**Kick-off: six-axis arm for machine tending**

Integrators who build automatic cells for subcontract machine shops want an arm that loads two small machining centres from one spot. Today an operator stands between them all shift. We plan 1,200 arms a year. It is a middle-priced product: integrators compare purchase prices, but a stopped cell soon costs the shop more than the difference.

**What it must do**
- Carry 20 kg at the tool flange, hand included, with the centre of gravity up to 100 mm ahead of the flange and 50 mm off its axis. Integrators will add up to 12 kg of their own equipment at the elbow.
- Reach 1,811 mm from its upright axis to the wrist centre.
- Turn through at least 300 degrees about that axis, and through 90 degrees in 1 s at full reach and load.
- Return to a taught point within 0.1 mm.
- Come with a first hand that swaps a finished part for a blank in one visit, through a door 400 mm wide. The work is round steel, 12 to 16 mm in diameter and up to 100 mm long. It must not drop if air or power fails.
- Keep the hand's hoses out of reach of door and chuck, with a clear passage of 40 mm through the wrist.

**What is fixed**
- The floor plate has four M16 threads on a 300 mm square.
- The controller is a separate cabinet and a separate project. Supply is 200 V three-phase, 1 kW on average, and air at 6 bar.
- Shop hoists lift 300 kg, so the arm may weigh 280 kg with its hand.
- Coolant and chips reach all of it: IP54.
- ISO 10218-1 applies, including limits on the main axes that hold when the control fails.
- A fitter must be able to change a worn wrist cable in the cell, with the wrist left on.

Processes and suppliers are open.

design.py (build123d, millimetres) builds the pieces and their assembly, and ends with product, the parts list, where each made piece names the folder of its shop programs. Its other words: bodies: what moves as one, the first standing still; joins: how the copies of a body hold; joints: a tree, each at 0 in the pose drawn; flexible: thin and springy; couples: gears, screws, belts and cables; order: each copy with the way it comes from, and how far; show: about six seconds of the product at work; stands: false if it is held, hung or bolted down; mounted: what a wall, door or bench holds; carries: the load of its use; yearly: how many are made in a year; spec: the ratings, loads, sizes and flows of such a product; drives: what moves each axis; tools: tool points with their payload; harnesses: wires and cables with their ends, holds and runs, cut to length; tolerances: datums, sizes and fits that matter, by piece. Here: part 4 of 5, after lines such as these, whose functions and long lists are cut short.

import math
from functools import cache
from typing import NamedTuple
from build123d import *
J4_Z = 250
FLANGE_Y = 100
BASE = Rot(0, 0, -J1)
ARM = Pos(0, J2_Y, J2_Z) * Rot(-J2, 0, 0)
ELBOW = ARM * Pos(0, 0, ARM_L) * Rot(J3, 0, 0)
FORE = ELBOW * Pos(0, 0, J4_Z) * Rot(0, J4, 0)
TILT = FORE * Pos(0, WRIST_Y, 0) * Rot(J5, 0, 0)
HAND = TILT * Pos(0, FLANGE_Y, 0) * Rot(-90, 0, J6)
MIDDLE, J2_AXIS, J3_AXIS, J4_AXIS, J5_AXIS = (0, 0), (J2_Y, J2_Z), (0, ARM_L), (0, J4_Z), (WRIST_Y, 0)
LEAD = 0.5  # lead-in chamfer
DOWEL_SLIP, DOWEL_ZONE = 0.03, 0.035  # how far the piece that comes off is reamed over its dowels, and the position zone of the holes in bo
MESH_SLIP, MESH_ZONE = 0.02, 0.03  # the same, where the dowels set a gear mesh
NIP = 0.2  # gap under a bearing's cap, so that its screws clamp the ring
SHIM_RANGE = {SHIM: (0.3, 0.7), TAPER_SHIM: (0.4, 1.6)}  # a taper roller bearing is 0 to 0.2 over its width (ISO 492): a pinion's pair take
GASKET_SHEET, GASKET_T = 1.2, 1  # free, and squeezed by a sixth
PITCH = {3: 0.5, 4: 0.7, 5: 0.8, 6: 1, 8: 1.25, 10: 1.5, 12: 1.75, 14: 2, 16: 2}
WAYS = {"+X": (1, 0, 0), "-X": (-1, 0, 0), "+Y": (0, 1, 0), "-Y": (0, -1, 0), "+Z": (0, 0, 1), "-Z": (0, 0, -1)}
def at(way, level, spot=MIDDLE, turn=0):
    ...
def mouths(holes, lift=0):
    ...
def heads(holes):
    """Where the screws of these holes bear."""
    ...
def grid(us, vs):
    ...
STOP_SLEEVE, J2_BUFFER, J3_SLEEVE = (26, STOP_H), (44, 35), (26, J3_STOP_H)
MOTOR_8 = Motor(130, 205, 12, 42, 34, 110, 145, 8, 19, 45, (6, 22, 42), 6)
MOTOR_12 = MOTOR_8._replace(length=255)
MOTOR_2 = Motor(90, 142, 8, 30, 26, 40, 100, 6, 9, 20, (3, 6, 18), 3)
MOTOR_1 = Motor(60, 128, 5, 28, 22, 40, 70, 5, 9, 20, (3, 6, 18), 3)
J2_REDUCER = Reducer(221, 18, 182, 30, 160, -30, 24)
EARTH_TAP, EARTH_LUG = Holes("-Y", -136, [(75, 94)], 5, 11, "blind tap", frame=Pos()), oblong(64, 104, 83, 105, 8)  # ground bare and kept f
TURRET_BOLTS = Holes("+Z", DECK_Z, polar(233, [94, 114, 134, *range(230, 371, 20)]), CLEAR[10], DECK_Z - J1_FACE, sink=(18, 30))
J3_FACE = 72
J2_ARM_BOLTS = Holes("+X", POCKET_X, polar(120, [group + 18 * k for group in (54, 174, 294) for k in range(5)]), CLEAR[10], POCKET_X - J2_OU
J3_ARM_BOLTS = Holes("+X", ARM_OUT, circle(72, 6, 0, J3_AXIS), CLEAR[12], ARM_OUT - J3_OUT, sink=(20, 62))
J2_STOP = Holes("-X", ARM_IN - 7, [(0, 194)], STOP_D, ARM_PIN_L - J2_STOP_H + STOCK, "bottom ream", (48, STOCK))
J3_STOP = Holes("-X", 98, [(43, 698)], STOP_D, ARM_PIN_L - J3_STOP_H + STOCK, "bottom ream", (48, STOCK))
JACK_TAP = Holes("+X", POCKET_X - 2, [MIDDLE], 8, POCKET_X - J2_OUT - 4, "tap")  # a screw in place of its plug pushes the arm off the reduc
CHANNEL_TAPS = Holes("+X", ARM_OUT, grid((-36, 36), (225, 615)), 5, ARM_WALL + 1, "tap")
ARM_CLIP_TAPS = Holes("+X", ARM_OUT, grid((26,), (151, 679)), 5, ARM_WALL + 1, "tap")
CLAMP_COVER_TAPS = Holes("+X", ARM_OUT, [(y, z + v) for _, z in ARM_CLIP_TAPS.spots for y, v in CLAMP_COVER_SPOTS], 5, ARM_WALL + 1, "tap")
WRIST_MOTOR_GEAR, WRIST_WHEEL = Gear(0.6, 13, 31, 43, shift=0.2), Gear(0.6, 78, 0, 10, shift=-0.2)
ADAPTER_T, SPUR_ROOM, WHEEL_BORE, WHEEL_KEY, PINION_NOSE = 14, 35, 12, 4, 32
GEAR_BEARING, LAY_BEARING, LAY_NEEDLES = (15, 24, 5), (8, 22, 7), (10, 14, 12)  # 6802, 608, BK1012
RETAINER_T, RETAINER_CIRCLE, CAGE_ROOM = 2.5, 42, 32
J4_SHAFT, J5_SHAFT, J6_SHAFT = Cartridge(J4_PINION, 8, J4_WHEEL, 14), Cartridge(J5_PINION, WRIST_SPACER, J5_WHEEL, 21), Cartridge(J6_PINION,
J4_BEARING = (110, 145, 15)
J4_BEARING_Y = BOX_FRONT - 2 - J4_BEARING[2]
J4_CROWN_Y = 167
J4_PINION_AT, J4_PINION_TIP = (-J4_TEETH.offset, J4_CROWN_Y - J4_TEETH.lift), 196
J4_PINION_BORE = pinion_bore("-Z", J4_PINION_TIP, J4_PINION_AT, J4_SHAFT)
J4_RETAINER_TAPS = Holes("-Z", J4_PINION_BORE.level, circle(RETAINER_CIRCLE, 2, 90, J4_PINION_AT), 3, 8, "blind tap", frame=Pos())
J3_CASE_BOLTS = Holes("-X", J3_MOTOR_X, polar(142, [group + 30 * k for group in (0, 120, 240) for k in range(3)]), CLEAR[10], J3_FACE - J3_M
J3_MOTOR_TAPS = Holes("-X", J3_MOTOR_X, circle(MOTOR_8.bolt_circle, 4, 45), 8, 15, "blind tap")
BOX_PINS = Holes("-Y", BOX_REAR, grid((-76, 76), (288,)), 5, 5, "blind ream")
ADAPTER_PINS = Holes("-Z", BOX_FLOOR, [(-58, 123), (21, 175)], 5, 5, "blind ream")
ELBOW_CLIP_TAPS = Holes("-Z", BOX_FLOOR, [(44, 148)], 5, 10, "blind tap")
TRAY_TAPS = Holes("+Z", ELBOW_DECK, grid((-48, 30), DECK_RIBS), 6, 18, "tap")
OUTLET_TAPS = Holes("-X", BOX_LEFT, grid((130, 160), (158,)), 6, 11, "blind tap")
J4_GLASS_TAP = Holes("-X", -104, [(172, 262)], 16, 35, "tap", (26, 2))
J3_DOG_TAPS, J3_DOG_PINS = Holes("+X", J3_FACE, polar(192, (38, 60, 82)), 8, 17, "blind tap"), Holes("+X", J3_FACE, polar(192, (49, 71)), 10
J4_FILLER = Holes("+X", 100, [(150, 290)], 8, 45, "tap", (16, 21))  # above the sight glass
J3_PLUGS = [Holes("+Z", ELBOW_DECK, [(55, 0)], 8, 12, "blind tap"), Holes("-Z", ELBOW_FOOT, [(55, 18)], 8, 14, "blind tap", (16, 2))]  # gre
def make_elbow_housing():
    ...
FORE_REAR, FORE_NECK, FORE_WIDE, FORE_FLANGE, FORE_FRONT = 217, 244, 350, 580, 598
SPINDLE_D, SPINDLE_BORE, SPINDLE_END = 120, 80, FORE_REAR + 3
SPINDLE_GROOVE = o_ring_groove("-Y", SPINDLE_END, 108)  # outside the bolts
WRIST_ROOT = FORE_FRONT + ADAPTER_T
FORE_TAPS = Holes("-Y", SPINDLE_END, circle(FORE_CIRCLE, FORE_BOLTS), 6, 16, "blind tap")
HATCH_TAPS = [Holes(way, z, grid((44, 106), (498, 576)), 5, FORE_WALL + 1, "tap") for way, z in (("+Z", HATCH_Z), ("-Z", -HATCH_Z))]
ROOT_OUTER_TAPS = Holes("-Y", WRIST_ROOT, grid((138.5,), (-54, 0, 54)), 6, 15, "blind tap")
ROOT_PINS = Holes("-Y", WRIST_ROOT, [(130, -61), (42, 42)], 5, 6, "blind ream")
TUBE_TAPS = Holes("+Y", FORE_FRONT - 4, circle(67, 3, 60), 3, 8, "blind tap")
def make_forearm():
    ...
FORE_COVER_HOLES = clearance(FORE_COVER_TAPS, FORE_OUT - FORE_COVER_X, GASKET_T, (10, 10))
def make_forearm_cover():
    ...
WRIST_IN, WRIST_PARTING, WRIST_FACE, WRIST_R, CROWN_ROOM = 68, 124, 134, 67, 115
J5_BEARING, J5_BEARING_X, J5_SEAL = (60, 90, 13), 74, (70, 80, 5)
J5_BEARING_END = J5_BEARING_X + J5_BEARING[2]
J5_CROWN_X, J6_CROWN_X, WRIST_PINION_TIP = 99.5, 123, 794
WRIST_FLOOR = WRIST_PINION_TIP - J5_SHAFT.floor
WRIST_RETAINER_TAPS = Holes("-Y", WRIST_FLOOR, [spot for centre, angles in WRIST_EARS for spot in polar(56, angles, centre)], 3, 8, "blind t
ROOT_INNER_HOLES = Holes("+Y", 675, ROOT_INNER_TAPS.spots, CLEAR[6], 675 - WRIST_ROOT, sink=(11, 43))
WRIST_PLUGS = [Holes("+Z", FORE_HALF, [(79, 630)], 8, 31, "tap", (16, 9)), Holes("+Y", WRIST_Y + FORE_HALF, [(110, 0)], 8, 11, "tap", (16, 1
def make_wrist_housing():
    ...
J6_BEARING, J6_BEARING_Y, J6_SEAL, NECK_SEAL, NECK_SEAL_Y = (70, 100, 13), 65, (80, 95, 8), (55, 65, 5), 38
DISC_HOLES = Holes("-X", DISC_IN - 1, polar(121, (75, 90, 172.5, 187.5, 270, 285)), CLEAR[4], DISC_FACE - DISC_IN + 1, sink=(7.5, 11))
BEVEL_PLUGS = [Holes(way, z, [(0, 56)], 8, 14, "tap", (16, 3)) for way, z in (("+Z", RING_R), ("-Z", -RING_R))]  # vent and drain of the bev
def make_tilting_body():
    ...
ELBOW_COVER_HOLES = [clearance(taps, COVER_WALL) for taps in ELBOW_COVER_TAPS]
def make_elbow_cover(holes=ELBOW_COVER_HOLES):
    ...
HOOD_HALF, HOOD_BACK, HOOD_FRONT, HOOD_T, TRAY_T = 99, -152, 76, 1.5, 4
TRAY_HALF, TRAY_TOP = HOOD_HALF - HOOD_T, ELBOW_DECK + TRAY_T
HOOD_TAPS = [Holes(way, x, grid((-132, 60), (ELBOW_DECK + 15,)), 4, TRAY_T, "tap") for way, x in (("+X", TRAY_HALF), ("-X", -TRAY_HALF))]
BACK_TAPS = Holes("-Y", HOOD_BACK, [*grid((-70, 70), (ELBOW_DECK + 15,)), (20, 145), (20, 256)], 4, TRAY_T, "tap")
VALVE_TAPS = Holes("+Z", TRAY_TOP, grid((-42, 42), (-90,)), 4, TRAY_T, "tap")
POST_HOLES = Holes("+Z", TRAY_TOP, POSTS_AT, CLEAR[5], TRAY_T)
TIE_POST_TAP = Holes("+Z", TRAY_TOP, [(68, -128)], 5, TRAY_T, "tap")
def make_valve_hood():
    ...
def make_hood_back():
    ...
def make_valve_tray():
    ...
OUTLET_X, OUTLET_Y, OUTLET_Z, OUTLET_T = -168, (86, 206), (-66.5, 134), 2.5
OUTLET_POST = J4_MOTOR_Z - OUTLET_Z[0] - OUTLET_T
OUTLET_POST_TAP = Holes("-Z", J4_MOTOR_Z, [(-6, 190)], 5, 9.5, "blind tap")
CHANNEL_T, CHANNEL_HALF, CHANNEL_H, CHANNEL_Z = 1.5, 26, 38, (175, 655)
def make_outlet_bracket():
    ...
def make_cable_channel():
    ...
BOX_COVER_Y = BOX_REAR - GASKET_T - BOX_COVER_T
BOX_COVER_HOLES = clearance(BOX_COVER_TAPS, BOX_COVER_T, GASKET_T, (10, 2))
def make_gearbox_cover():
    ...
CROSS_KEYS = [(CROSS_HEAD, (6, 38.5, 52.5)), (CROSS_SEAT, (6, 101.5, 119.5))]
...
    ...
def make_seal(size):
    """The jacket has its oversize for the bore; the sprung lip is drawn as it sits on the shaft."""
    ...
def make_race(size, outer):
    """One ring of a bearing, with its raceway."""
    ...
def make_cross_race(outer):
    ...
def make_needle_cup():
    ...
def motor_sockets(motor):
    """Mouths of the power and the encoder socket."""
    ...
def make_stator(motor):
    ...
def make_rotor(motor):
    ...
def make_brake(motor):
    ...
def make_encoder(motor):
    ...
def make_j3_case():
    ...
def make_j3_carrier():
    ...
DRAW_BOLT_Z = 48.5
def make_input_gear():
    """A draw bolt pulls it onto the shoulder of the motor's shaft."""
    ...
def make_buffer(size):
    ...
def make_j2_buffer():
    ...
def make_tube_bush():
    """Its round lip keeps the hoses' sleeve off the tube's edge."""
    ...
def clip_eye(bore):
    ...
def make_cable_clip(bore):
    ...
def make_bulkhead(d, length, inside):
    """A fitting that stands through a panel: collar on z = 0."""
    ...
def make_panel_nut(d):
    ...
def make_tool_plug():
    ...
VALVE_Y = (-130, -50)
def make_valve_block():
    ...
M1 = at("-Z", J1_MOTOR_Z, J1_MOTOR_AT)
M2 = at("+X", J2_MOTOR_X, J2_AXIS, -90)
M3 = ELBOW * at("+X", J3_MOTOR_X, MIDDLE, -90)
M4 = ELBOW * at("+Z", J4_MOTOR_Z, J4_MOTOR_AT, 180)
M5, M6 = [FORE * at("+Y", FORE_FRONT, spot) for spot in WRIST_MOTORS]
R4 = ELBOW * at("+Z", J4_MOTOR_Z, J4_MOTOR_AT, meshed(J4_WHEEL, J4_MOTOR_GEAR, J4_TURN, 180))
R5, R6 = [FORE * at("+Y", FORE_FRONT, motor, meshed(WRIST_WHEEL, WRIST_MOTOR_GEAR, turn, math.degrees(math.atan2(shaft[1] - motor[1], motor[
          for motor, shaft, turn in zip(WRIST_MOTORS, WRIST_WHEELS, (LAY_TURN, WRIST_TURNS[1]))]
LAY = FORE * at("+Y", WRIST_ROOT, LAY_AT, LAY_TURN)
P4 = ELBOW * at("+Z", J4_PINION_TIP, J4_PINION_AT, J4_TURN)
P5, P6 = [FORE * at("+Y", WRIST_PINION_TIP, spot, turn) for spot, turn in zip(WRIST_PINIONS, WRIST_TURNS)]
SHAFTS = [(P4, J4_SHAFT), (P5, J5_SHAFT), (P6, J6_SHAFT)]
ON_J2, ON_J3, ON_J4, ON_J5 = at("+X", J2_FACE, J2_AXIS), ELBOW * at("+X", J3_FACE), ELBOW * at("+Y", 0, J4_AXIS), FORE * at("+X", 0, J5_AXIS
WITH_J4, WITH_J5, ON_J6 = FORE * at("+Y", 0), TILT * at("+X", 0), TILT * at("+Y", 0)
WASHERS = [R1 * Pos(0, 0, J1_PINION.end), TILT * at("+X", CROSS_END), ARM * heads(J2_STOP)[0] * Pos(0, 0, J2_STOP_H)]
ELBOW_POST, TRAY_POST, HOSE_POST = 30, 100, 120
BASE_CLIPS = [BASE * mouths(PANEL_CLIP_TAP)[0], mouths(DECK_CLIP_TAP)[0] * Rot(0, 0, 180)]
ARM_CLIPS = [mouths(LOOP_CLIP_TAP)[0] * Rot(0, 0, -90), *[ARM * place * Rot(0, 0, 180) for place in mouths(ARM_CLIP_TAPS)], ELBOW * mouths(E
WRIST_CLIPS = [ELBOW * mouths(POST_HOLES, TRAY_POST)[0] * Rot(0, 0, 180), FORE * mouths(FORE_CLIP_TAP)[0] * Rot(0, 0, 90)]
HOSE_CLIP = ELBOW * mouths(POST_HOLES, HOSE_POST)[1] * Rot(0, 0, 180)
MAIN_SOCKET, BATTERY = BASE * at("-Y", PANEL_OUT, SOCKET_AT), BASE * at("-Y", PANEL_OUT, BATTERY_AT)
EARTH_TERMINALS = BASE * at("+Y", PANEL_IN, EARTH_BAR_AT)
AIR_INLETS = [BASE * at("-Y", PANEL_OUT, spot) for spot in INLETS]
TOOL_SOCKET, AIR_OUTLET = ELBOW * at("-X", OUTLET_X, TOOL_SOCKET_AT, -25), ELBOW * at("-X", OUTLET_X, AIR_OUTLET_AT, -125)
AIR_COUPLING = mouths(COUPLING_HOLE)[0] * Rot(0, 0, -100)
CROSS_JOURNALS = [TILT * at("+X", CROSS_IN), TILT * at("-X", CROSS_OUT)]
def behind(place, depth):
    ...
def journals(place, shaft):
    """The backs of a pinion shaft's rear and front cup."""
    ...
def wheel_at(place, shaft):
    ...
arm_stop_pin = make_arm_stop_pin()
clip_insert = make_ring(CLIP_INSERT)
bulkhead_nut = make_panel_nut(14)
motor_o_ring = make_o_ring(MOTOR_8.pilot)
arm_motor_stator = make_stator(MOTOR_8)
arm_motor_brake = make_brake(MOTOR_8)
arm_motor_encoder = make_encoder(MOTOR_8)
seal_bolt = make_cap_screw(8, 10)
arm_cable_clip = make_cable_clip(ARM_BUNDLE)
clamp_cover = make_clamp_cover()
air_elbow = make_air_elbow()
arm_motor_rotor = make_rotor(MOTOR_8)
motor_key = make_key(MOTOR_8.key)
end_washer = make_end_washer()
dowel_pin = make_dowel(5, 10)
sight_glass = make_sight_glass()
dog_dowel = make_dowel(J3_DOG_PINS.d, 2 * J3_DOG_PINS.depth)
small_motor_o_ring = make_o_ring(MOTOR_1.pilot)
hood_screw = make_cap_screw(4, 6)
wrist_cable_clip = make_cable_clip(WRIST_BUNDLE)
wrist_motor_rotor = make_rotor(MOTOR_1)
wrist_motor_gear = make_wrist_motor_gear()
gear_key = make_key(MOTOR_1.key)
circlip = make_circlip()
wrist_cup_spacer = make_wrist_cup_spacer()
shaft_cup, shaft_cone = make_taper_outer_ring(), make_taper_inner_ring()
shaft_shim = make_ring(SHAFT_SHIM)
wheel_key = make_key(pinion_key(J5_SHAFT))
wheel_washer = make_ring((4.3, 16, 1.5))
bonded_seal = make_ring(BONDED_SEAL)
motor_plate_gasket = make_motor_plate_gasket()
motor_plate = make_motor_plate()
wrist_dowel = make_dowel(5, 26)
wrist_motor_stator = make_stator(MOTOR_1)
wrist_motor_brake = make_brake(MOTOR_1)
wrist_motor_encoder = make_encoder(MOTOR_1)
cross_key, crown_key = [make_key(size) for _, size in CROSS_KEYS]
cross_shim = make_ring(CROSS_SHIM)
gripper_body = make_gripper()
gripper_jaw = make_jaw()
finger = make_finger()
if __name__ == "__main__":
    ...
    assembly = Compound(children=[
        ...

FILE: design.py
        ARM * at("+X", J3_FACE, J3_AXIS) * make_j3_carrier(),  # J3 reducer carrier-1
        *[ARM * place * make_cap_screw(12, 45) for place in heads(J3_ARM_BOLTS)],  # J3 arm bolt
        *[ARM * place * make_j2_buffer() for place in heads(J2_STOP)],  # J2 buffer
        *[ARM * place * make_buffer(J3_SLEEVE) for place in heads(J3_STOP)],  # J3 buffer
        *[ARM * mouths(stop, -stop.depth)[0] * arm_stop_pin for stop in (J2_STOP, J3_STOP)],  # Arm stop pin
        *[ARM * place * seal_bolt for place in heads(JACK_TAP)],  # Seal bolt
        ARM * make_cable_channel(),  # Cable channel-1
        *[ARM * place * make_cap_screw(5, 10) for place in mouths(CHANNEL_TAPS, CHANNEL_T)],  # Cover screw
        *[ARM * Pos(0, 0, z) * clamp_cover for _, z in ARM_CLIP_TAPS.spots],  # Clamp cover
        *[ARM * place * make_cap_screw(5, 8) for place in mouths(CLAMP_COVER_TAPS, CHANNEL_T)],  # Clamp cover screw
        *[place * arm_cable_clip for place in ARM_CLIPS[1:3]],  # Arm cable clip
        *[clip * Pos(0, 0, CLIP_TAB) * make_cap_screw(5, 8) for clip in ARM_CLIPS[1:3]],  # Clip screw
        M3 * arm_motor_rotor,  # Arm motor rotor-2
        M3 * key_at(MOTOR_8.shaft, MOTOR_8.key) * motor_key,  # Motor key-3
        M3 * make_input_gear(),  # J3 input gear-1
        M3 * Pos(0, 0, DRAW_BOLT_Z) * make_cap_screw(6, 16),  # Draw bolt-2
        ON_J3 * make_j3_case(),  # J3 reducer case-1
        ELBOW * make_elbow_housing(),  # Elbow housing-1
        *[ELBOW * place * make_cap_screw(10, 20) for place in heads(J3_CASE_BOLTS)],  # J3 case bolt
        ELBOW * make_j3_dog(),  # J3 dog-1
        *[ELBOW * place * dog_dowel for place in mouths(J3_DOG_PINS, -J3_DOG_PINS.depth)],  # Dog dowel
        *[ELBOW * place * make_cap_screw(8, 35) for place in mouths(J3_DOG_TAPS, J3_DOG_T)],  # J3 dog screw
        M3 * motor_o_ring,  # Motor O-ring-3
        M3 * arm_motor_stator,  # Arm motor stator-2
        M3 * arm_motor_brake,  # Arm motor brake-2
        M3 * arm_motor_encoder,  # Arm motor encoder-2
        *[ELBOW * place * make_cap_screw(8, 25) for place in mouths(J3_MOTOR_TAPS, MOTOR_8.flange)],  # Motor bolt
        ON_J4 * Pos(0, 0, J4_BEARING_Y) * make_race(J4_BEARING, True),  # J4 bearing outer ring-1
        ON_J4 * make_j4_cap(),  # J4 cap-1
        ELBOW * at("-Y", J4_CAP_HOLES.level, J4_AXIS) * make_seal(J4_FRONT_SEAL),  # J4 front seal-1
        *[ON_J4 * place * make_cap_screw(5, 14) for place in heads(J4_CAP_HOLES)],  # J4 cap screw
        *[ELBOW * place * dowel_pin for place in mouths(BOX_PINS, -5) + mouths(ADAPTER_PINS, -5)],  # Dowel pin
        ELBOW * make_gearbox_gasket(),  # Gearbox gasket-1
        ELBOW * make_gearbox_cover(),  # Gearbox cover-1
        *[ELBOW * place * make_cap_screw(5, 14) for place in heads(BOX_COVER_HOLES)],  # Gearbox cover screw
        ON_J4 * Pos(0, 0, BOX_COVER_Y - (GASKET_T + GASKET_SHEET) / 2) * make_j4_plate_gasket(),  # J4 plate gasket-1
        ON_J4 * make_j4_plate(),  # J4 plate-1
        ON_J4 * Pos(0, 0, J4_PLATE.inside[0][1]) * make_seal(J4_REAR_SEAL),  # J4 rear seal-1
        ON_J4 * make_j4_cable_guide(),  # J4 cable guide-1
        *[ON_J4 * place * make_cap_screw(3, 16) for place in heads(GUIDE_HOLES)],  # Guide screw
        ON_J4 * make_j4_cable_liner(),  # J4 cable liner-1
        ON_J4 * make_j4_cable_seal(),  # J4 cable seal-1
        *[ON_J4 * place * make_cap_screw(5, 12) for place in heads(J4_PLATE_HOLES)],  # J4 plate screw
        *[ELBOW * place * sight_glass for place in heads(J4_GLASS_TAP)],  # Sight glass
        *[ELBOW * heads(plug)[0] * seal_bolt for plug in (J4_FILLER, *J3_PLUGS, J4_DRAIN)],  # Seal bolt
        *[place * shaft_cup for place in journals(*SHAFTS[0])],  # Shaft bearing outer ring
        behind(journals(*SHAFTS[0])[0], 0) * make_j4_cup_spacer(),  # J4 cup spacer-1
        ELBOW * at("-Z", J4_PINION_BORE.level - NIP, J4_PINION_AT, 90) * make_bearing_retainer(),  # Bearing retainer-1
        *[ELBOW * place * make_cap_screw(3, 10) for place in mouths(J4_RETAINER_TAPS, NIP + RETAINER_T)],  # Retainer screw
        ELBOW * make_elbow_adapter(),  # Elbow adapter-1
        *[ELBOW * place * make_cap_screw(6, 20) for place in heads(ADAPTER_HOLES)],  # Adapter screw
        M4 * small_motor_o_ring,  # Small motor O-ring-1
        M4 * make_stator(MOTOR_2),  # J4 motor stator-1
        M4 * make_brake(MOTOR_2),  # J4 motor brake-1
        M4 * make_encoder(MOTOR_2),  # J4 motor encoder-1
        *[ELBOW * place * make_cap_screw(6, 16) for place in mouths(J4_MOTOR_TAPS, MOTOR_2.flange)],  # J4 motor screw
        ELBOW * make_elbow_cover(),  # Elbow cover-1
        *[ELBOW * place * make_cap_screw(5, 10) for holes in ELBOW_COVER_HOLES for place in heads(holes)],  # Cover screw
        ELBOW * make_outlet_bracket(),  # Outlet bracket-1
        *[ELBOW * place * make_post(5, OUTLET_POST, 10, 8) for place in mouths(OUTLET_POST_TAP)],  # Outlet post
        *[ELBOW * place * make_cap_screw(5, 10) for place in mouths(OUTLET_POST_TAP, OUTLET_POST + OUTLET_T)],  # Cover screw
        ELBOW * make_valve_tray(),  # Valve tray-1
        *[ELBOW * place * make_cap_screw(6, 12) for place in mouths(OUTLET_TAPS, OUTLET_T) + mouths(TRAY_TAPS, TRAY_T)],  # Elbow bracket screw
        TOOL_SOCKET * make_bulkhead(20, 16, 12),  # Tool socket-1
        behind(TOOL_SOCKET, OUTLET_T) * make_panel_nut(20),  # Socket nut-1
        TOOL_SOCKET * make_tool_plug(),  # Tool plug-1
        AIR_OUTLET * air_elbow,  # Air elbow-2
        behind(AIR_OUTLET, OUTLET_T) * bulkhead_nut,  # Bulkhead nut-4
        ELBOW * make_valve_block(),  # Valve block-1
        *[ELBOW * place * make_cap_screw(4, 10) for place in mouths(VALVE_TAPS, 6)],  # Valve screw
        ELBOW * make_valve_hood(),  # Valve hood-1
        ELBOW * make_hood_back(),  # Hood back-1
        *[ELBOW * place * hood_screw for taps in (*HOOD_TAPS, BACK_TAPS) for place in mouths(taps, HOOD_T)],  # Hood screw
        *[ELBOW * place * make_post(5, ELBOW_POST, 10, 8) for place in mouths(ELBOW_CLIP_TAPS)],  # Elbow post
        *[ELBOW * mouths(holes)[0] * make_post(5, TRAY_POST, 10, 10) for holes in (POST_HOLES, TIE_POST_TAP)],  # Tray post
        ELBOW * mouths(POST_HOLES)[1] * make_post(5, HOSE_POST, 10, 10),  # Hose post-1
        HOSE_CLIP * make_cable_clip(HOSE_BUNDLE),  # Hose clip-1
        ARM_CLIPS[3] * arm_cable_clip,  # Arm cable clip-4
        *[clip * clip_eye(ARM_BUNDLE) * at("+Y", -CLIP_INSERT[2] / 2) * clip_insert for clip in ARM_CLIPS],  # Clip insert
        WRIST_CLIPS[0] * wrist_cable_clip,  # Wrist cable clip-1
        *[clip * Pos(0, 0, CLIP_TAB) * make_cap_screw(5, 8) for clip in (ARM_CLIPS[3], WRIST_CLIPS[0], HOSE_CLIP)],  # Clip screw
        R4 * make_rotor(MOTOR_2),  # J4 motor rotor-1
        R4 * make_j4_motor_gear(),  # J4 motor gear-1
        *[place * wrist_motor_rotor for place in (R5, R6)],  # Wrist motor rotor
        *[place * wrist_motor_gear for place in (R5, R6)],  # Wrist motor gear
        *[rotor * key_at(MOTOR_1.shaft, MOTOR_1.key) * gear_key for rotor in (R4, R5, R6)],  # Gear key
        *[rotor * Pos(0, 0, 8) * make_race(GEAR_BEARING, False) for rotor in (R4, R5, R6)],  # Gear bearing inner ring
        *[rotor * Pos(0, 0, CLIP_GROOVE[1]) * circlip for rotor in (R4, R5, R6)],  # Circlip
        *[rotor * Pos(0, 0, WRIST_MOTOR_GEAR.end) * make_cap_screw(3, 30) for rotor in (R4, R5, R6)],  # Gear bolt
        *[rotor * Pos(0, 0, 8) * make_race(GEAR_BEARING, True) for rotor in (R4, R5, R6)],  # Gear bearing outer ring
        P4 * make_j4_pinion_shaft(),  # J4 pinion shaft-1
        wheel_at(*SHAFTS[0]) * make_j4_spur_wheel(),  # J4 spur wheel-1
        P5 * make_j5_pinion_shaft(),  # J5 pinion shaft-1
        wheel_at(*SHAFTS[1]) * make_j5_spur_wheel(),  # J5 spur wheel-1
        P6 * make_j6_pinion_shaft(),  # J6 pinion shaft-1
        wheel_at(*SHAFTS[2]) * make_j6_spur_wheel(),  # J6 spur wheel-1
        LAY * make_layshaft(),  # Layshaft-1
        LAY * Pos(0, 0, LAY_WHEEL_Z) * make_lay_wheel(),  # Lay wheel-1
        LAY * key_at(LAY_SEAT, LAY_KEY) * gear_key,  # Gear key-4
        behind(LAY, 0) * make_race(LAY_BEARING, False),  # Lay bearing inner ring-1
        *[place * shaft_cone for shaft in SHAFTS for place in journals(*shaft)],  # Shaft bearing inner ring
        *[place * Pos(0, 0, -shaft.reach) * shaft_shim for place, shaft in SHAFTS],  # Preload shim
        P4 * key_at(WHEEL_BORE, pinion_key(J4_SHAFT)) * make_key(pinion_key(J4_SHAFT)),  # J4 wheel key-1
        *[place * key_at(WHEEL_BORE, pinion_key(shaft)) * wheel_key for place, shaft in SHAFTS[1:]],  # Wheel key
        *[behind(wheel_at(*shaft), 0) * wheel_washer for shaft in SHAFTS],  # Wheel washer
        *[behind(wheel_at(*shaft), 1.5) * make_cap_screw(4, 10) for shaft in SHAFTS],  # Wheel screw
        FORE * at("-Y", J4_BEARING_Y) * make_ring(J4_SHIM),  # J4 shim-1
        WITH_J4 * Pos(0, 0, J4_BEARING_Y) * make_race(J4_BEARING, False),  # J4 bearing inner ring-1
        FORE * at("-Y", J4_CROWN_Y) * make_j4_crown_wheel(),  # J4 crown wheel-1
        WITH_J4 * make_j4_neck(),  # J4 neck-1
        WITH_J4 * make_j4_spindle(),  # J4 spindle-1
        WITH_J4 * Pos(0, 0, SPINDLE_END) * make_o_ring(SPINDLE_GROOVE.inner),  # Spindle O-ring-1
        FORE * make_forearm(),  # Forearm-1
        *[FORE * place * bonded_seal for place in mouths(FORE_TAPS, SPINDLE_END - J4_NECK.outside[0][1])],  # Bonded seal
        *[FORE * place * make_cap_screw(6, 110) for place in mouths(FORE_TAPS, SPINDLE_END - J4_NECK.outside[0][1] + BONDED_SEAL[2])],  # Forearm bolt
        *[WITH_J4 * place * bonded_seal for place in mouths(STACK_TAPS, STACK_GRIP)],  # Bonded seal
        *[WITH_J4 * place * make_cap_screw(6, 80) for place in mouths(STACK_TAPS, STACK_GRIP + BONDED_SEAL[2])],  # Stack screw
        WITH_J4 * make_through_tube(),  # Through tube-1
        WITH_J4 * make_tube_flange(),  # Tube flange-1
        *[FORE * place * make_sunk_screw(3, 10) for place in mouths(TUBE_TAPS, 4)],  # Tube screw

        FORE * at("+Y", FORE_FRONT) * make_tube_bush(),  # Tube bush-1
        WRIST_CLIPS[1] * wrist_cable_clip,  # Wrist cable clip-2
        WRIST_CLIPS[1] * Pos(0, 0, CLIP_TAB) * make_cap_screw(5, 8),  # Clip screw-9
        FORE * make_forearm_gasket(),  # Forearm gasket-1
        FORE * make_forearm_cover(),  # Forearm cover-1
        *[FORE * place * make_cap_screw(5, 12) for place in heads(FORE_COVER_HOLES)],  # Forearm cover screw
        *[FORE * place * motor_plate_gasket for place in HATCH_PLACES],  # Motor plate gasket
        *[FORE * place * motor_plate for place in HATCH_PLACES],  # Motor plate
        *[FORE * place * make_cap_screw(5, 8) for taps in HATCH_TAPS for place in mouths(taps, GASKET_T + HATCH_T)],  # Motor plate screw
        FORE * make_wrist_adapter(),  # Wrist adapter-1
        FORE * make_wrist_housing(),  # Wrist housing-1
        *[FORE * place * wrist_dowel for place in mouths(ROOT_PINS, -ROOT_PINS.depth)],  # Wrist dowel
        *[WITH_J4 * place * wrist_dowel for place in mouths(STACK_PIN, -STACK_PIN.depth)],  # Wrist dowel
        *[FORE * place * make_cap_screw(6, 45) for place in heads(ROOT_INNER_HOLES) + mouths(ROOT_OUTER_TAPS, WRIST_ROOT - FORE_FLANGE)],  # Wrist bolt
        *[place * small_motor_o_ring for place in (M5, M6)],  # Small motor O-ring
        *[place * wrist_motor_stator for place in (M5, M6)],  # Wrist motor stator
        *[place * wrist_motor_brake for place in (M5, M6)],  # Wrist motor brake
        *[place * wrist_motor_encoder for place in (M5, M6)],  # Wrist motor encoder
        *[FORE * place * make_cap_screw(5, 12) for place in mouths(WRIST_MOTOR_TAPS, MOTOR_1.flange)],  # Wrist motor screw
        *[place * shaft_cup for place in journals(*SHAFTS[1]) + journals(*SHAFTS[2])],  # Shaft bearing outer ring
        *[behind(journals(*shaft)[0], 0) * wrist_cup_spacer for shaft in SHAFTS[1:]],  # Wrist cup spacer
        behind(LAY, 0) * make_race(LAY_BEARING, True),  # Lay bearing outer ring-1
        LAY * Pos(0, 0, WRIST_FLOOR - WRIST_ROOT) * make_needle_cup(),  # Needle bearing-1
        FORE * make_wrist_retainer(),  # Wrist retainer-1
        *[FORE * place * make_cap_screw(3, 10) for place in mouths(WRIST_RETAINER_TAPS, NIP + RETAINER_T)],  # Retainer screw
        ON_J5 * Pos(0, 0, WRIST_IN) * make_seal(J5_SEAL),  # J5 seal-1
        ON_J5 * Pos(0, 0, J5_BEARING_X) * make_race(J5_BEARING, True),  # J5 bearing outer ring-1
        ON_J5 * make_j5_clamp_ring(),  # J5 clamp ring-1
        *[ON_J5 * place * make_sunk_screw(4, 12) for place in mouths(J5_RING_HOLES)],  # Clamp ring screw
        ON_J5 * make_wrist_cover(),  # Wrist cover-1
        *[ON_J5 * place * make_cap_screw(4, 12) for place in heads(WRIST_COVER_HOLES)],  # Wrist cover screw
        *[ON_J5 * place * sight_glass for place in heads(WRIST_GLASS_TAP)],  # Sight glass
        *[FORE * heads(plug)[0] * seal_bolt for plug in WRIST_PLUGS],  # Seal bolt
        WITH_J5 * Pos(0, 0, J5_BEARING_X) * make_race(J5_BEARING, False),  # J5 bearing inner ring-1
        WITH_J5 * make_j5_hub(),  # J5 hub-1
        WITH_J5 * Pos(0, 0, J5_BEARING_END) * make_ring(J5_SHIM),  # J5 shim-1
        TILT * at("+X", J5_CROWN_X) * make_j5_crown_wheel(),  # J5 crown wheel-1
        *[TILT * at("+X", J5_CROWN_X) * place * make_cap_screw(5, 20) for place in heads(J5_CROWN_HOLES)],  # Crown screw
        TILT * make_tilting_body(),  # Tilting body-1
        *[TILT * heads(plug)[0] * seal_bolt for plug in BEVEL_PLUGS],  # Seal bolt
        *[TILT * place * make_cap_screw(4, 25) for place in heads(DISC_HOLES)],  # Disc screw
        *[place * make_cross_race(True) for place in CROSS_JOURNALS],  # Cross bearing outer ring
        ON_J6 * Pos(0, 0, NECK_SEAL_Y) * make_seal(NECK_SEAL),  # Neck seal-1
        ON_J6 * Pos(0, 0, J6_BEARING_Y) * make_race(J6_BEARING, True),  # J6 bearing outer ring-1
        ON_J6 * make_j6_cap(),  # J6 cap-1
        TILT * at("-Y", J6_CAP_HOLES.level) * make_seal(J6_SEAL),  # J6 seal-1
        *[ON_J6 * place * make_cap_screw(4, 12) for place in heads(J6_CAP_HOLES)],  # J6 cap screw
        WITH_J5 * make_cross_shaft(),  # Cross shaft-1
        *[place * make_cross_race(False) for place in CROSS_JOURNALS],  # Cross bearing inner ring
        *[WITH_J5 * side * key_at(*CROSS_KEYS[0]) * cross_key for side in KEY_SIDES],  # Cross key
        *[WITH_J5 * side * key_at(*CROSS_KEYS[1]) * crown_key for side in KEY_SIDES],  # Crown key
        WITH_J5 * make_cross_spacer(),  # Cross spacer-1
        *[WITH_J5 * Pos(0, 0, x) * cross_shim for x in CROSS_SHIMS_X],  # Cross shim
        TILT * at("-X", 0) * make_cross_bevel_gear(),  # Cross bevel gear-1
        TILT * at("-X", J6_CROWN_X) * make_j6_crown_wheel(),  # J6 crown wheel-1
        *[place * end_washer for place in WASHERS[1:]],  # End washer
        *[washer * Pos(0, 0, 4) * make_sunk_screw(6, 16) for washer in WASHERS[1:]],  # End screw
        behind(HAND, FLANGE_Y) * make_flange_bevel_gear(),  # Flange bevel gear-1
        TILT * at("-Y", J6_BEARING_Y) * make_ring(J6_SHIM),  # J6 shim-1
        ON_J6 * Pos(0, 0, J6_BEARING_Y) * make_race(J6_BEARING, False),  # J6 bearing inner ring-1
        HAND * make_tool_flange(),  # Tool flange-1
        *[HAND * place * make_cap_screw(4, 30) for place in heads(FLANGE_HOLES)],  # Flange screw
        *[HAND * place * make_dowel(4, 12) for place in mouths(TOOL_PIN, -6)],  # Tool dowel
        HAND * make_hand_stem(),  # Hand stem-1
        HAND * Pos(0, 0, LEAD) * make_ring(HOSE_GROMMET),  # Hose grommet-1
        *[HAND * place * make_cap_screw(4, 16) for place in heads(STEM_HOLES)],  # Hand screw
        *[place * gripper_body for place in GRIPPERS],  # Gripper body
        *[place * Pos(*spot, 40) * make_cap_screw(5, 50) for place in GRIPPERS for spot in GRIPPER_SPOTS],  # Gripper screw
        *[place * gripper_jaw for place in JAWS],  # Gripper jaw
        *[place * finger for place in JAWS],  # Finger
        *[jaw * Pos(*spot, FINGER_HOLES.depth) * make_cap_screw(4, 16) for jaw in JAWS for spot in FINGER_HOLES.spots],  # Finger screw
        HAND * make_hose_guard(),  # Hose guard-1
        *[HAND * place * make_cap_screw(4, 10) for place in mouths(GUARD_TAPS, GUARD_T)],  # Guard screw
    ])

YELLOW, PLASTIC, GREY, BLACK, RED = "#ffd800 paint", "#ffd800 plastic", "#45443f paint", "#1d1c1a paint", "#d8232a plastic"
STEEL, DARK, ZINC, RUBBER = "ground steel", "blackened steel", "zinc steel", "black rubber"
GEAR_STEEL = "case-hardening steel 16MnCr5"
SERVO = "AC servo motor with shaft seal, 90 V spring brake and absolute encoder, 200 V"
SERVO_12, SERVO_8 = f"{SERVO}, 12 N m (36 peak), 4000 rpm, 16 A", f"{SERVO}, 8 N m (24 peak), 4500 rpm, 12 A"
SERVO_2, SERVO_1 = f"{SERVO}, 2 N m (6 peak), 5000 rpm, 3.5 A", f"{SERVO}, 1.2 N m (3.6 peak), 6000 rpm, 2.9 A"
J1_RATIO, J2_RATIO, J3_RATIO = 36.75, 121, 141
J1_GEARBOX = f"hollow cycloidal reducer with main bearings, {J1_RATIO}:1, 980 N m (2450 peak)"
J2_GEARBOX = f"cycloidal reducer with main bearings and input gear, {J2_RATIO}:1, 1225 N m (3060 peak)"
J3_GEARBOX = f"cycloidal reducer with main bearings and input gear, {J3_RATIO}:1, 412 N m (1030 peak)"
GRIPPER = "parallel gripper with a double-acting air cylinder and a closing spring for each jaw, 8 mm a jaw, 570 N at 6 bar, 155 N kept without air"
MAIN_CONNECTOR = "modular heavy-duty panel connector, size 16 B, 250 V: crimp modules of 20 poles 16 A, 17 poles 10 A and 20 screened poles, and a leading earth contact"


def made(folder, material, finish):
    return {"folder": folder, "material": material, "finish": finish}


def unit(name, grams, finish, *threads):
    return {"bought": name, "grams": grams, "finish": finish, "threads": list(threads)}


def screw(name):
    return {"bought": name, "finish": DARK}


def key(size):
    return unit(f"parallel key DIN 6885, {size[0]} x {size[0]} x {size[2] - size[1]:g}", round(0.007 * size[0] ** 2 * (size[2] - size[1]), 1), STEEL)


def shim(size):
    thinnest, thickest = SHIM_RANGE[size[2]]
    return unit(f"precision shim ring {size[0]:.0f} x {size[1]} x {size[2]}, picked from {thinnest} to {thickest}", round(0.006 * (size[1] ** 2 - size[0] ** 2) * size[2], 1), STEEL)


def rubber(name):
    return {"bought": name, "material": "rubber NBR", "finish": RUBBER}


def tapped(spots, d, start, end, pitch=None):
    return [{"male": False, "d": d, "pitch": pitch or PITCH[d], "from": [*spot, start], "to": [*spot, end]} for spot in spots]


def stud(d, pitch, length):
    return [{"male": True, "d": d, "pitch": pitch, "from": [0, 0, 0], "to": [0, 0, -length]}]


def post_threads(d, length, tail):
    return stud(d, PITCH[d], tail) + tapped([MIDDLE], d, length, max(length - 2 * d, 2))


def each(name, last=1, first=1):
    return [f"{name}-{k}" for k in range(first, last + 1)]


def point(place, *xyz):
    return [round(v, 3) for v in (place * Pos(*xyz)).position]


def toward(place, way="+Z"):
    return [round(v, 6) for v in ((place * Pos(*WAYS.get(way, way))).position - place.position).normalized()]


def dowelled(*rows, meshing=None):
    """Dowel holes are reamed in one set-up with the face or seat that they locate."""
    zones = [(holes, DOWEL_ZONE) for holes in rows] + ([(meshing, MESH_ZONE)] if meshing else [])
    return {"features": [{"at": point(place), "size": "H7", "position": zone} for holes, zone in zones for place in mouths(holes, -holes.depth / 2)]}


def put(copies, place=Pos(), way="+Z", travel=40):
    return {"put": [copies] if isinstance(copies, str) else copies, "from": toward(place, way), "travel": travel}


def led_in(copies, place, *moves):
    """Put in by several moves, given from its place outward."""
    return {"put": [copies] if isinstance(copies, str) else copies, "path": [[b - a for a, b in zip(point(place), point(place, *move))] for move in moves]}


def group(name, first, *steps):
    return {"group": name, "steps": [{"put": [first] if isinstance(first, str) else first}, *steps]}


def hinge(name, on_body, moves, place, way="+Z", limits=None, now=0):
    joint = {"name": name, "type": "hinge", "on": on_body, "moves": moves, "at": point(place), "axis": toward(place, way)}
    return {**joint, "range": [limit - now for limit in limits]} if limits else joint


def couple(follows, drive, ratio, follower, driver, **more):
    return {"follows": follows, "drive": drive, "ratio": ratio, "between": [follower, driver], **more}


def motor(name, k=1):
    return [f"{name} {part}-{k}" for part in ("stator", "rotor", "brake", "encoder")]


def geared_motor(axis, parts, gear, place):
    k = axis - 3
    return group(f"J{axis} motor", parts, put(f"Gear key-{k}", place, "+X", 60), put(gear, place), put(f"Gear bolt-{k}", place),
                 put([f"Gear bearing inner ring-{k}", f"Gear bearing outer ring-{k}"], place), put(f"Circlip-{k}", place), put(f"Small motor O-ring-{k}", place, "+Z", 60))


def arm_motor(axis, parts, place):
    return group(f"J{axis} motor", parts, put(f"Motor key-{axis}", place, "+X", 90), put(f"J{axis} input gear-1", place), put(f"Draw bolt-{axis - 1}", place), put(f"Motor O-ring-{axis}", place, travel=70))


def rings(name, k=1):
    return [f"{name} bearing {ring} ring-{k}" for ring in ("inner", "outer")]


def shaft_set(axis, spacer, key, place):
    k = axis - 3
    return group(f"J{axis} shaft", f"J{axis} pinion shaft-1", *[put(copies, place, "-Z", 150) for copies in (rings("Shaft", 2 * k), spacer, rings("Shaft", 2 * k - 1), f"Preload shim-{k}")], put(key, place, "+X"))


def wheel_steps(axis, place):
    """The shaft goes through its retainer and stands on its pinion under the press."""
    return [put(f"@J{axis} shaft", place, "+Z", 70), *[put(copy, place, "-Z", 70) for copy in (f"J{axis} spur wheel-1", f"Wheel washer-{axis - 3}", f"Wheel screw-{axis - 3}")]]


def clip_steps(clip, k, place):
    return [put(clip, place), put(f"Clip screw-{k}", place)]


# ---- Wiring
# All rails come from the controller's cabinet through the main connector; it holds their fuses, and its stop buttons drop the contactors of drives and brakes.
#   200 V three-phase, one amplifier a motor (16 A at J2, 12 A at J1 and J3, 3.5 A at J4, 2.9 A at J5 and J6): pins 1 to 3 of each power plug
#   Earth: from the connector's leading contact to the earth bar, and from there to pin 4 of each power plug and by a strap to the base
#   90 V, 0.4 A a brake, from the brake relay: pins 5 and 6 of each power plug
#   5 V, 0.15 A an encoder, and its twisted serial pair: over the battery board, which adds 6 V from the cells, through a screened cable each.
#   The screens' drain wires go by pin 6 to the board, which joins them to the panel through its posts, and on to the controller
#   24 V, 0.1 A, for the two gripper valves: over the tool socket at the elbow
# Air, 6 bar: first panel union, outlet at the elbow, red hose, valves, two hoses a gripper. The exhaust returns by the green hose and the second union.
MOTORS = {1: (M1, MOTOR_8, 12, "AWG14"), 2: (M2, MOTOR_12, 16, "AWG12"), 3: (M3, MOTOR_8, 12, "AWG14"), 4: (M4, MOTOR_2, 3.5, "AWG20"), 5: (M5, MOTOR_1, 2.9, "AWG20"), 6: (M6, MOTOR_1, 2.9, "AWG20")}
ARM_AXES, WRIST_AXES = (1, 2, 3, 4), (5, 6)
BRAKE_PIN, TOOL_PINS, SIGNAL_PIN = 21, 33, 38  # the first of each on the main connector
TOOL_NETS = [("+24V", "brown"), ("COM", "blue"), ("VALVE1", "white"), ("VALVE2", "black")]
GRIPPER_PORTS = [place * Rot(0, 0, turn) * Pos(GRIPPER_D / 2, 0, 20) for place in GRIPPERS for turn in (0, 180)]


def end(copy, by, place, spot, way="+Z", **more):
    return {"on": copy, "by": by, "at": point(place, *spot), "out": toward(place, way), **more}


def held(copy, screw, clip, bore):
    return {"by": copy, "at": point(clip * clip_eye(bore)), "along": toward(clip, "+Y"), "after": f"Clip screw-{screw}"}


def fork(place, spot, way):
    return {"at": point(place, *spot), "along": toward(place, way)}


def beside(clip, bore, gap):
    """Where a wide sleeve ends, that far along the bundle from a clip."""
    return fork(clip * clip_eye(bore), (0, gap, 0), "+Y")


def tied(post, holes, z, way):
    """To the front of a post on the valve tray."""
    x, y = holes.spots[0]
    return {"tie": f"Tray post-{post}", **fork(ELBOW, (x, y + 5 + WRIST_BUNDLE / 2, z), way), "after": "Valve screw-2"}


def led(place, *spots):
    return [point(place, *spot) for spot in spots]


def covered(cover, *via):
    return {"via": list(via), "cover": cover}


def hose(size, colour, start, finish):
    return {"kind": f"{colour} PU hose {size}", "d": float(size.split("x")[0]), "from": start, "to": finish}


def motor_ends(k):
    place, motor = MOTORS[k][:2]
    small = motor is MOTOR_1
    copy = ["Arm motor brake-1", "J2 motor brake-1", "Arm motor brake-2", "J4 motor brake-1", "Wrist motor encoder-1", "Wrist motor encoder-2"][k - 1]
    more = {"keyed": "axis number on the plug, and the lead's length", **({"after": "Wrist bolt-7"} if small else {}), **({"exit": [1, 0, 0]} if k == 1 else {})}
    return {f"{name} {k}": end(copy, by, place, spot, "-Z" if small else "+Z", row=toward(place, "+X" if small else "+Y"), **more)
            for name, by, spot in zip(("power", "encoder"), ("Micro-Fit 2x3", "JST PA 6") if small else ("M23 6" if motor is MOTOR_12 else "M17 6", "M12 8"), motor_sockets(motor))}


def elbow_plugs(way, mate):
    """The inline pairs under the valve hood, where the wrist's cable parts from the arm's. Each motor has a power pair of its own: 630 V, 14 A, its earth on the leading contact, which is bonded to the shell."""
    return {name: {"by": by, "body": "elbow", "at": point(ELBOW, x, -30, TRAY_TOP + z), "out": toward(ELBOW, way), "mates": f"{mate}.{name}", "after": "Valve screw-2", "keyed": "coded insert, and the axis number on the plug"}
            for name, by, x, z in (("wrist power 5", "M17 6", 80, 11), ("wrist power 6", "M17 6", 80, 33), ("wrist signal", "M12 12", 59, 11))}


def main_pins(k):
    return [*[f"main.{3 * k - n}" for n in (2, 1, 0)], f"earth.{k + 1}", *[f"main.{BRAKE_PIN + 2 * k - n}" for n in (2, 1)]]


def six_pins(plug):
    return [f"{plug}.{pin}" for pin in range(1, 7)]


def motor_wires(k, starts, ends):
    amps, size = MOTORS[k][2:]
    cores = [(f"U{k}", size, "red", amps), (f"V{k}", size, "white", amps), (f"W{k}", size, "black", amps), ("PE", size, "green-yellow", 0), (f"BK{k}", "AWG22", "yellow", 0.4), (f"BKC{k}", "AWG22", "grey", 0.4)]
    return [[net, start, finish, f"{gauge} {colour} PTFE 600 V flex", load] for start, finish, (net, gauge, colour, load) in zip(starts, ends, cores)]


def encoder_cable(k, start, finish):
    cores = [("+5V", "red 0.14 mm2", 0.15), ("0V", "black 0.14 mm2", 0.15), ("BACKUP", "orange", 0.001), (f"RD{k}", "white", 0.01), (f"XRD{k}", "blue", 0.01), ("SCREEN", "grey", 0)]
    firsts = [6 * WRIST_AXES.index(k) if plug == "wrist signal" else 0 for plug in (start, finish)]
    return {"kind": "6x0.08 screened twisted-pair robot cable with drain wire", "d": 3.6, "from": start, "to": finish,
            "cores": [[net, *[str(first + pin) for first in firsts], colour, load] for pin, (net, colour, load) in enumerate(cores, 1)]}


CONTROLLER_NETS = ["+5V", "0V", *[f"{line}{k}" for k in MOTORS for line in ("RD", "XRD")], "SCREEN"]
SLEEVE_GAP, LOOP_ENDS = 10, {"turret": 1, "arm foot": 1, "arm head": -1, "elbow": -1}  # and the side of each clip on which its loop lies
UNDER_J3_MOTOR = led(ELBOW, (15, 105, 20), (22, 98, -70), (22, 66, -108), (10, 25, -98))
# The arm's harness is made on the bench with its connector panel. Its plugs go up the pipe one by one; then grommet and clips close round it, and the panel goes on last.
ARM_HARNESS = {
    "name": "Arm", "after": "Valve screw-2",
    "ends": {
        "main": end("Connector panel-1", "heavy-duty 58", MAIN_SOCKET, (0, 0, -14), "-Z", drawn="Main socket-1", amps=16),
        "earth": end("Earth bar-1", "ferrule", EARTH_TERMINALS, (-3, 0, EARTH_BAR[2]), row=toward(BASE, "+X"), pitch=6),
        "board": {"board": "Battery board-1", "ref": "J2"},
        **{f"board {k}": {"board": "Battery board-1", "ref": f"J{k + 2}", "keyed": "axis number on the plug"} for k in MOTORS},
        **{name: plug for k in ARM_AXES for name, plug in motor_ends(k).items()},
        **elbow_plugs("+Y", "Wrist"),
        **{f"air {k}": end(f"Air inlet-{k}", "fitting", place, (0, 0, -18), "-Z") for k, place in enumerate(AIR_INLETS, 1)},
        "coupling in": end("Air elbow-1", "fitting", AIR_COUPLING, (0, 0, -16), "-Z", after="@cable hood"),
        "coupling out": end("Air elbow-1", "fitting", AIR_COUPLING, (18, 0, 16), "+X", after="@cable hood"),
        "outlet": end("Air elbow-2", "fitting", AIR_OUTLET, (0, 0, -16), "-Z"),
        "tool": end("Tool socket-1", "solder", TOOL_SOCKET, (0, 0, -12), "-Z", row=toward(TOOL_SOCKET, "+X"), pitch=3),
        "valve air": end("Valve block-1", "fitting", ELBOW, (-22, VALVE_Y[1], 128), "+Y"),
    },
    "holds": {
        "panel": fork(BASE_CLIPS[0] * clip_eye(BASE_BUNDLE), (0, 24, 0), "-Y"),
        "base": held("Main cable clip-1", 1, BASE_CLIPS[0], BASE_BUNDLE),
        "deck": held("Main cable clip-2", 2, BASE_CLIPS[1], BASE_BUNDLE),
        **{name: held(f"Clip insert-{k}", k + 2, clip, ARM_BUNDLE) for k, (name, clip) in enumerate(zip(LOOP_ENDS, ARM_CLIPS), 1)},
        **{f"{name} sleeve": beside(clip, ARM_BUNDLE, side * SLEEVE_GAP) for (name, side), clip in zip(LOOP_ENDS.items(), ARM_CLIPS)},
        "outlets": fork(ELBOW, (-45, 96, 50), "-X"),
        "tray": tied(1, POST_HOLES, 168, "-Z"),
    },
    "runs": [
        ["main", 70, "panel"], ["earth", 90, "panel"], ["board", 150, *led(BASE, (40, -125, 110)), "main"], *[[f"board {k}", 115 + 5 * k, "panel"] for k in MOTORS], ["air 1", 100, "panel"], ["air 2", 110, "panel"],
        covered("sleeve", "panel", 24, "base"), covered("sleeve", "base", 500, *led(BASE, (0, -25, 100), (0, 0, 200), (0, 0, 340)), "deck"),
        covered("shrink", "deck", 85, "power 1"), ["deck", 95, "encoder 1"], ["deck", 160, [0, -25, 495], "coupling in"],
        covered("shrink", "deck", 215, [-3, 20, 445], [-12, 80, 448], "power 2"), ["deck", 255, [-3, 20, 445], [-12, 80, 448], "encoder 2"],
        covered("grey sleeve", "deck", 272, [8, -12, 438], [35, -52, 436], [70, -80, 402], [120, -72, 380], [165, -52, 368], "turret"),
        ["coupling out", 760, [62, -80, 490], [85, -115, 425], [140, -160, 370], [205, -250, 335], [165, -280, 340], [110, -170, 385], [125, -90, 392], "turret"],
        covered("grey sleeve 34", "turret sleeve", 655, [265, 0, 290], [290, 120, 270], [250, 140, 400], *led(ARM, (220, 0, 40)), "arm foot sleeve"),
        covered("grey sleeve", "arm foot", 529, "arm head"), *[covered("shrink", name, SLEEVE_GAP, f"{name} sleeve") for name in LOOP_ENDS],
        covered("grey sleeve 34", "arm head sleeve", 580, *led(ARM, (240, 20, 780)), *led(ELBOW, (300, 110, 60), (240, 200, 60), (130, 170, 52)), "elbow sleeve"),
        covered("shrink", "elbow", 320, *UNDER_J3_MOTOR, "power 3"), ["elbow", 320, *UNDER_J3_MOTOR, "encoder 3"],
        covered("sleeve", "elbow", 110, "outlets"),
        covered("shrink", "outlets", 165, *led(ELBOW, (-115, 105, 75)), "power 4"), ["outlets", 145, *led(ELBOW, (-115, 105, 75)), "encoder 4"],
        covered("shrink", "outlets", 120, "tool"), ["outlets", 135, *led(ELBOW, (-100, 98, 15)), "outlet"],
        ["outlets", 380, *led(ELBOW, (-125, 96, 80), (-135, 93, 145), (-85, 70, 170), (-40, 10, 140)), "valve air"],
        covered("sleeve", "outlets", 250, *led(ELBOW, (-76, 92, 90), (-76, 82, 130), (-30, 60, 178), (0, 38, 194)), "tray"),
        covered("shrink", "tray", 112, "wrist power 5"), covered("shrink", "tray", 105, "wrist power 6"), covered("shrink", "tray", 90, "wrist signal"),
    ],
    "wires": [
        *[wire for k in ARM_AXES for wire in motor_wires(k, main_pins(k), six_pins(f"power {k}"))],
        *[wire for k in WRIST_AXES for wire in motor_wires(k, main_pins(k), six_pins(f"wrist power {k}"))],
        *[[net, f"main.{TOOL_PINS + n}", f"tool.{n + 1}", f"AWG24 {colour} PTFE flex", 0.1] for n, (net, colour) in enumerate(TOOL_NETS)],
        ["PE", "main.PE", "earth.1", "AWG12 green-yellow PTFE 600 V flex"],
    ],
    "cables": [
        {"kind": "15x0.25 screened twisted-pair cable with drain wire", "d": 7, "from": "main", "to": "board",
         "cores": [[net, str(SIGNAL_PIN + n), str(n + 1), "grey" if net == "SCREEN" else "blue" if n % 2 else "white", 0.9 if n < 2 else 0.01] for n, net in enumerate(CONTROLLER_NETS)]},
        *[encoder_cable(k, f"board {k}", f"encoder {k}" if k in ARM_AXES else "wrist signal") for k in MOTORS],
        hose("6x4", "black", "air 1", "outlet"), hose("6x4", "black", "air 2", "coupling in"), hose("8x5", "green", "coupling out", "valve air")],
}
# The wrist's cable is drawn through the guide's bore with its plugs on and laid in the groove; then the liner goes in. Its sleeve is potted where the seal grips it.
GROOVE_RUN = (CABLE_SEAL.start + 4, GUIDE_MOUTH[0] - 12)
WRIST_HARNESS = {
    "name": "Wrist", "after": "Guide screw-3",
    "ends": {**elbow_plugs("-Y", "Arm"), **{name: plug for k in WRIST_AXES for name, plug in motor_ends(k).items()}},
    "holds": {"plugs": tied(2, TIE_POST_TAP, 180, "+Z"), "hood": held("Wrist cable clip-1", 7, WRIST_CLIPS[0], WRIST_BUNDLE), "forearm": held("Wrist cable clip-2", 9, WRIST_CLIPS[1], WRIST_BUNDLE),
              **{name: {"by": f"J4 cable {name}-1", **fork(ELBOW, (GROOVE_R, y, J4_Z), "+Y"), "after": "J4 cable liner-1"} for name, y in zip(("seal", "guide"), GROOVE_RUN)}},
    "runs": [covered("shrink", "wrist power 5", 75, "plugs"), covered("shrink", "wrist power 6", 60, "plugs"), covered("shrink", "wrist signal", 80, "plugs"),
             covered("sleeve", "plugs", 185, *led(ELBOW, (45, -90, 220), (5, -30, 223)), "hood"),
             covered("sleeve", "hood", 90, "seal"), {**covered("sleeve", "seal", GROOVE_RUN[1] - GROOVE_RUN[0], "guide"), "in": "J4 cable guide-1"},
             covered("sleeve", "guide", 440, *led(FORE, (55, 300, 0)), "forearm"),
             *[["forearm", length, f"{name} {k}"] for k, length in ((5, 110), (6, 85)) for name in ("power", "encoder")]],
    "wires": [wire for k in WRIST_AXES for wire in motor_wires(k, six_pins(f"wrist power {k}"), six_pins(f"power {k}"))],
    "cables": [encoder_cable(k, "wrist signal", f"encoder {k}") for k in WRIST_AXES],
}
HARNESSES = [
    ARM_HARNESS, WRIST_HARNESS,
    {"name": "Earth strap", "after": "Earth screw-1",
     "ends": {"bar": end("Earth bar-1", "ferrule", EARTH_TERMINALS, (21, 0, EARTH_BAR[2])),
              "base": end("Earth screw-1", "ring M5", BASE * mouths(EARTH_TAP, EARTH_WASHER[2])[0], (0, 0, 0), "+Y", row=toward(BASE, "-Y"))},
     "runs": [["bar", 130, *led(BASE, (66, -140, 135)), "base"]],
     "wires": [["PE", "bar.1", "base.1", "AWG12 green-yellow PTFE 600 V flex"]]},
    {"name": "Cells", "after": "Board screw-1",
     "ends": {"box": end("Battery box-1", "lead", BATTERY, (0, 0, -46), "-Z", row=toward(BATTERY, "+X"), pitch=3), "board": {"board": "Battery board-1", "ref": "J1"}},
     "runs": [{"via": ["box", 90, "board"], "cover": "twisted"}],
     "wires": [["CELLS", "box.1", "board.1", "AWG24 red", 0.01], ["0V", "box.2", "board.2", "AWG24 black", 0.01]]},
    {"name": "Valve air", "after": "Tool plug-1",
     "ends": {"outlet": end("Air elbow-2", "fitting", AIR_OUTLET, (18, 0, 16), "+X"), "valves": end("Valve block-1", "fitting", ELBOW, (-22, VALVE_Y[1], 150), "+Y")},
     "runs": [["outlet", 455, *led(ELBOW, (-185, 76, 40), (-185, 92, 112), (-165, 97, 185), (-85, 72, 200), (-50, 0, 170)), "valves"]],
     "cables": [hose("8x5", "red", "outlet", "valves")]},
    {"name": "Valve cable", "after": "Tool plug-1",
     "ends": {"plug": end("Tool socket-1", "M17 8", TOOL_SOCKET, (28, 0, 32), "+X", drawn="Tool plug-1"), "valves": end("Valve block-1", "M8 4", ELBOW, (-30, -90, 182), "-X", exit=toward(ELBOW, "+Y"))},
     "runs": [["plug", 415, *led(ELBOW, (-180, 102, 120), (-135, 96, 176), (-90, 82, 188), (-66, 40, 186)), "valves"]],
     "cables": [{"kind": "4x0.25 robot cable", "d": 5, "from": "plug", "to": "valves", "cores": [[net, str(pin), str(pin), colour, 0.1] for pin, (net, colour) in enumerate(TOOL_NETS, 1)]}]},
    {"name": "Hand hoses", "after": "Finger screw-8",
     "ends": {**{f"valve {k}": end("Valve block-1", "fitting", ELBOW, (x, VALVE_Y[1], z), "+Y") for k, (x, z) in enumerate(grid((-12, 12), (174, 188)), 1)},
              **{f"gripper {k}": end(f"Gripper body-{(k + 1) // 2}", "fitting", port, (0, 0, 0), "+X") for k, port in enumerate(GRIPPER_PORTS, 1)}},
     "holds": {"hood": held("Hose clip-1", 8, HOSE_CLIP, HOSE_BUNDLE), "hand": {"by": "Hose grommet-1", **fork(HAND, (0, 0, 4), "+Z")},
               "hood sleeve": beside(HOSE_CLIP, HOSE_BUNDLE, -SLEEVE_GAP), "hand sleeve": fork(HAND, (0, 0, 4 - SLEEVE_GAP), "+Z")},
     "runs": [*[[f"valve {k}", 115, "hood"] for k in range(1, 5)], ["hood", SLEEVE_GAP, "hood sleeve"], ["hand sleeve", SLEEVE_GAP, "hand"],
              covered("sleeve 21", "hood sleeve", 940, *led(FORE, (0, TUBE_REAR, 0), (0, FORE_FRONT, 0), (0, 760, 10)), *led(TILT, (0, 0, 0), (0, 50, 0)), "hand sleeve"),
              *[["hand", 140, *led(HAND, (math.copysign(36, (HAND.inverse() * port).position.X), 0, 27)), f"gripper {k}"] for k, port in enumerate(GRIPPER_PORTS, 1)]],
     "cables": [hose("4x2.5", "black", f"valve {k}", f"gripper {k}") for k in range(1, 5)]},
]

product = {
    "name": "Six-axis machine tending arm",
    "yearly": 1200,
    "pieces": {
        "Base": made("base", "cast iron", GREY),
        "Cable pipe": made("cable_pipe", "steel C45", STEEL),
        "Pipe O-ring": rubber("O-ring 76 x 2, NBR"),
        "Carrier O-ring": rubber("O-ring 176 x 2, NBR"),
        "J1 reducer carrier": unit(J1_GEARBOX, 10500, STEEL),
        "J1 carrier bolt": screw("ISO4762 M14x85"),
        "Stop buffer": rubber("rubber buffer sleeve 20 x 26 x 36"),
        "Stop pin": made("stop_pin", "alloy steel 42CrMo4", DARK),
        "Panel bracket": made("panel_bracket", "mild steel S235", ZINC),
        "Panel bracket screw": screw("ISO4762 M5x8"),
        "Main cable clip": unit("rubber-lined P-clip, large", 16, "black rubber"),
        "Clip screw": screw("ISO4762 M5x8"),
        "Panel gasket": made("panel_gasket", "rubber NBR", RUBBER),
        "Connector panel": made("connector_panel", "mild steel S235", GREY),
        "Panel screw": screw("ISO4762 M5x14"),
        "Main socket": unit(MAIN_CONNECTOR, 300, "grey paint"),
        "Socket screw": screw("ISO4762 M4x8"),
        "Battery box": unit("panel battery holder for 4 C cells, 6 V, with brass inserts", 70, "black plastic", *tapped(LID_SPOTS, 4, 8, 1)),
        "Cell": unit("alkaline cell LR14, 1.5 V", 65, ZINC),
        "Battery lid": unit("lid with contacts for a 4 C cell holder", 30, "black plastic"),
        "Lid screw": screw("ISO4762 M4x10"),
        "Board post": unit("hexagon standoff M3 x 8, male-female", 2, "brass", *post_threads(3, BOARD_LIFT, 5)),
        "Battery board": made("battery_board", "FR4", "green plastic"),
        "Board screw": screw("ISO4762 M3x6"),
        "Earth bar": unit("brass earth bar with 8 spring terminals, 6 mm2", 45, "brass"),
        "Earth bar screw": {"bought": "ISO4762 M4x14", "finish": ZINC},
        "Earth washer": unit("serrated lock washer DIN 6798 A, 5.3 x 10", 0.3, ZINC),
        "Earth screw": {"bought": "ISO4762 M5x10", "finish": ZINC},
        "Air inlet": unit("push-in bulkhead union, 8 mm hose outside and 6 mm inside", 22, "brass", *stud(14, 1, 16)),
        "Bulkhead nut": unit("panel nut M14 x 1", 4, "brass", *tapped([MIDDLE], 14, 0, 4, 1)),
        "J1 reducer sun": unit(J1_GEARBOX, 2000, STEEL),
        "Centre gear key": key(SUN_KEY),
        "Centre gear": made("centre_gear", GEAR_STEEL, STEEL),
        "Centre bearing inner ring": unit("ball bearing 6816, 80 x 100 x 10", 65, STEEL),

        "J1 reducer case": unit(J1_GEARBOX, 9000, BLACK, *tapped(TURRET_BOLTS.spots, 10, 0, -20)),
        "Case O-ring": rubber("O-ring 199 x 2, NBR"),
        "Turret": made("turret", "cast iron", YELLOW),
        "J1 oil seal": rubber("rotary shaft seal 70 x 100 x 14, NBR"),
        "Centre bearing outer ring": unit("ball bearing 6816, 80 x 100 x 10", 90, STEEL),
        "Turret bolt": screw("ISO4762 M10x55"),
        "Motor O-ring": rubber("O-ring 110 x 2, NBR"),
        "Arm motor stator": unit(SERVO_8, 5400, BLACK),
        "Arm motor brake": unit(SERVO_8, 2000, BLACK),
        "Arm motor encoder": unit(SERVO_8, 400, RED),
        "Motor bolt": screw("ISO4762 M8x25"),
        "J2 motor stator": unit(SERVO_12, 8600, BLACK),
        "J2 motor brake": unit(SERVO_12, 2200, BLACK),
        "J2 motor encoder": unit(SERVO_12, 400, RED),
        "J2 O-ring": rubber("O-ring 182 x 2, NBR"),
        "J2 reducer case": unit(J2_GEARBOX, 3300, BLACK),
        "J2 case bolt": screw("ISO4762 M8x25"),
        "Seal bolt": unit("seal bolt M8 x 10 with pre-applied thread sealant", 9, DARK, *stud(8, PITCH[8], 10)),
        "Eye bolt": unit("eye bolt DIN580 M10, 230 kg", 110, ZINC, *stud(10, 1.5, 17)),
        "J1 dog": made("j1_dog", "wear steel 450 HB", YELLOW),
        "Dog screw": screw("ISO4762 M12x30"),
        "Deck grommet": rubber("split cable grommet with sealing gel, for a 76 mm bore, NBR, IP54"),
        "Deck bracket": made("deck_bracket", "mild steel S235", ZINC),
        "Loop bracket": made("loop_bracket", "mild steel S235", YELLOW),
        "Cover stay": made("cover_stay", "mild steel S235", ZINC),
        "Cover tab": made("cover_tab", "mild steel S235", YELLOW),
        "Cover rest": made("cover_rest", "mild steel S235", YELLOW),
        "Bracket screw": screw("ISO4762 M5x12"),
        "Arm cable clip": unit("rubber-lined P-clip, medium", 14, "black rubber"),
        "Clip insert": rubber("split clamp insert for an 18 mm cable, 35 x 14, NBR"),
        "Shoulder cover": made("shoulder_cover", "ABS", PLASTIC),
        "Cable hood": made("cable_hood", "mild steel S235", YELLOW),
        "Cover screw": screw("ISO4762 M5x10"),
        "Air elbow": unit("push-in bulkhead elbow, 8 mm hose outside and 6 mm inside", 30, ZINC, *stud(14, 1, 16)),
        "Arm motor rotor": unit(SERVO_8, 1900, STEEL, *tapped([MIDDLE], 6, 45, 31)),
        "Motor key": key(MOTOR_8.key),
        "J1 pinion": made("j1_pinion", GEAR_STEEL, STEEL),
        "End washer": made("end_washer", "steel C45", DARK),
        "End screw": screw("ISO10642 M6x16"),
        "J2 motor rotor": unit(SERVO_12, 3000, STEEL, *tapped([MIDDLE], 6, 45, 31)),
        "J2 input gear": unit(J2_GEARBOX, 190, STEEL),
        "Draw bolt": screw("ISO4762 M6x16"),
        "J2 reducer carrier": unit(J2_GEARBOX, 8700, STEEL, *tapped(J2_ARM_BOLTS.spots, 10, J2_REDUCER.face, J2_REDUCER.face - 20)),
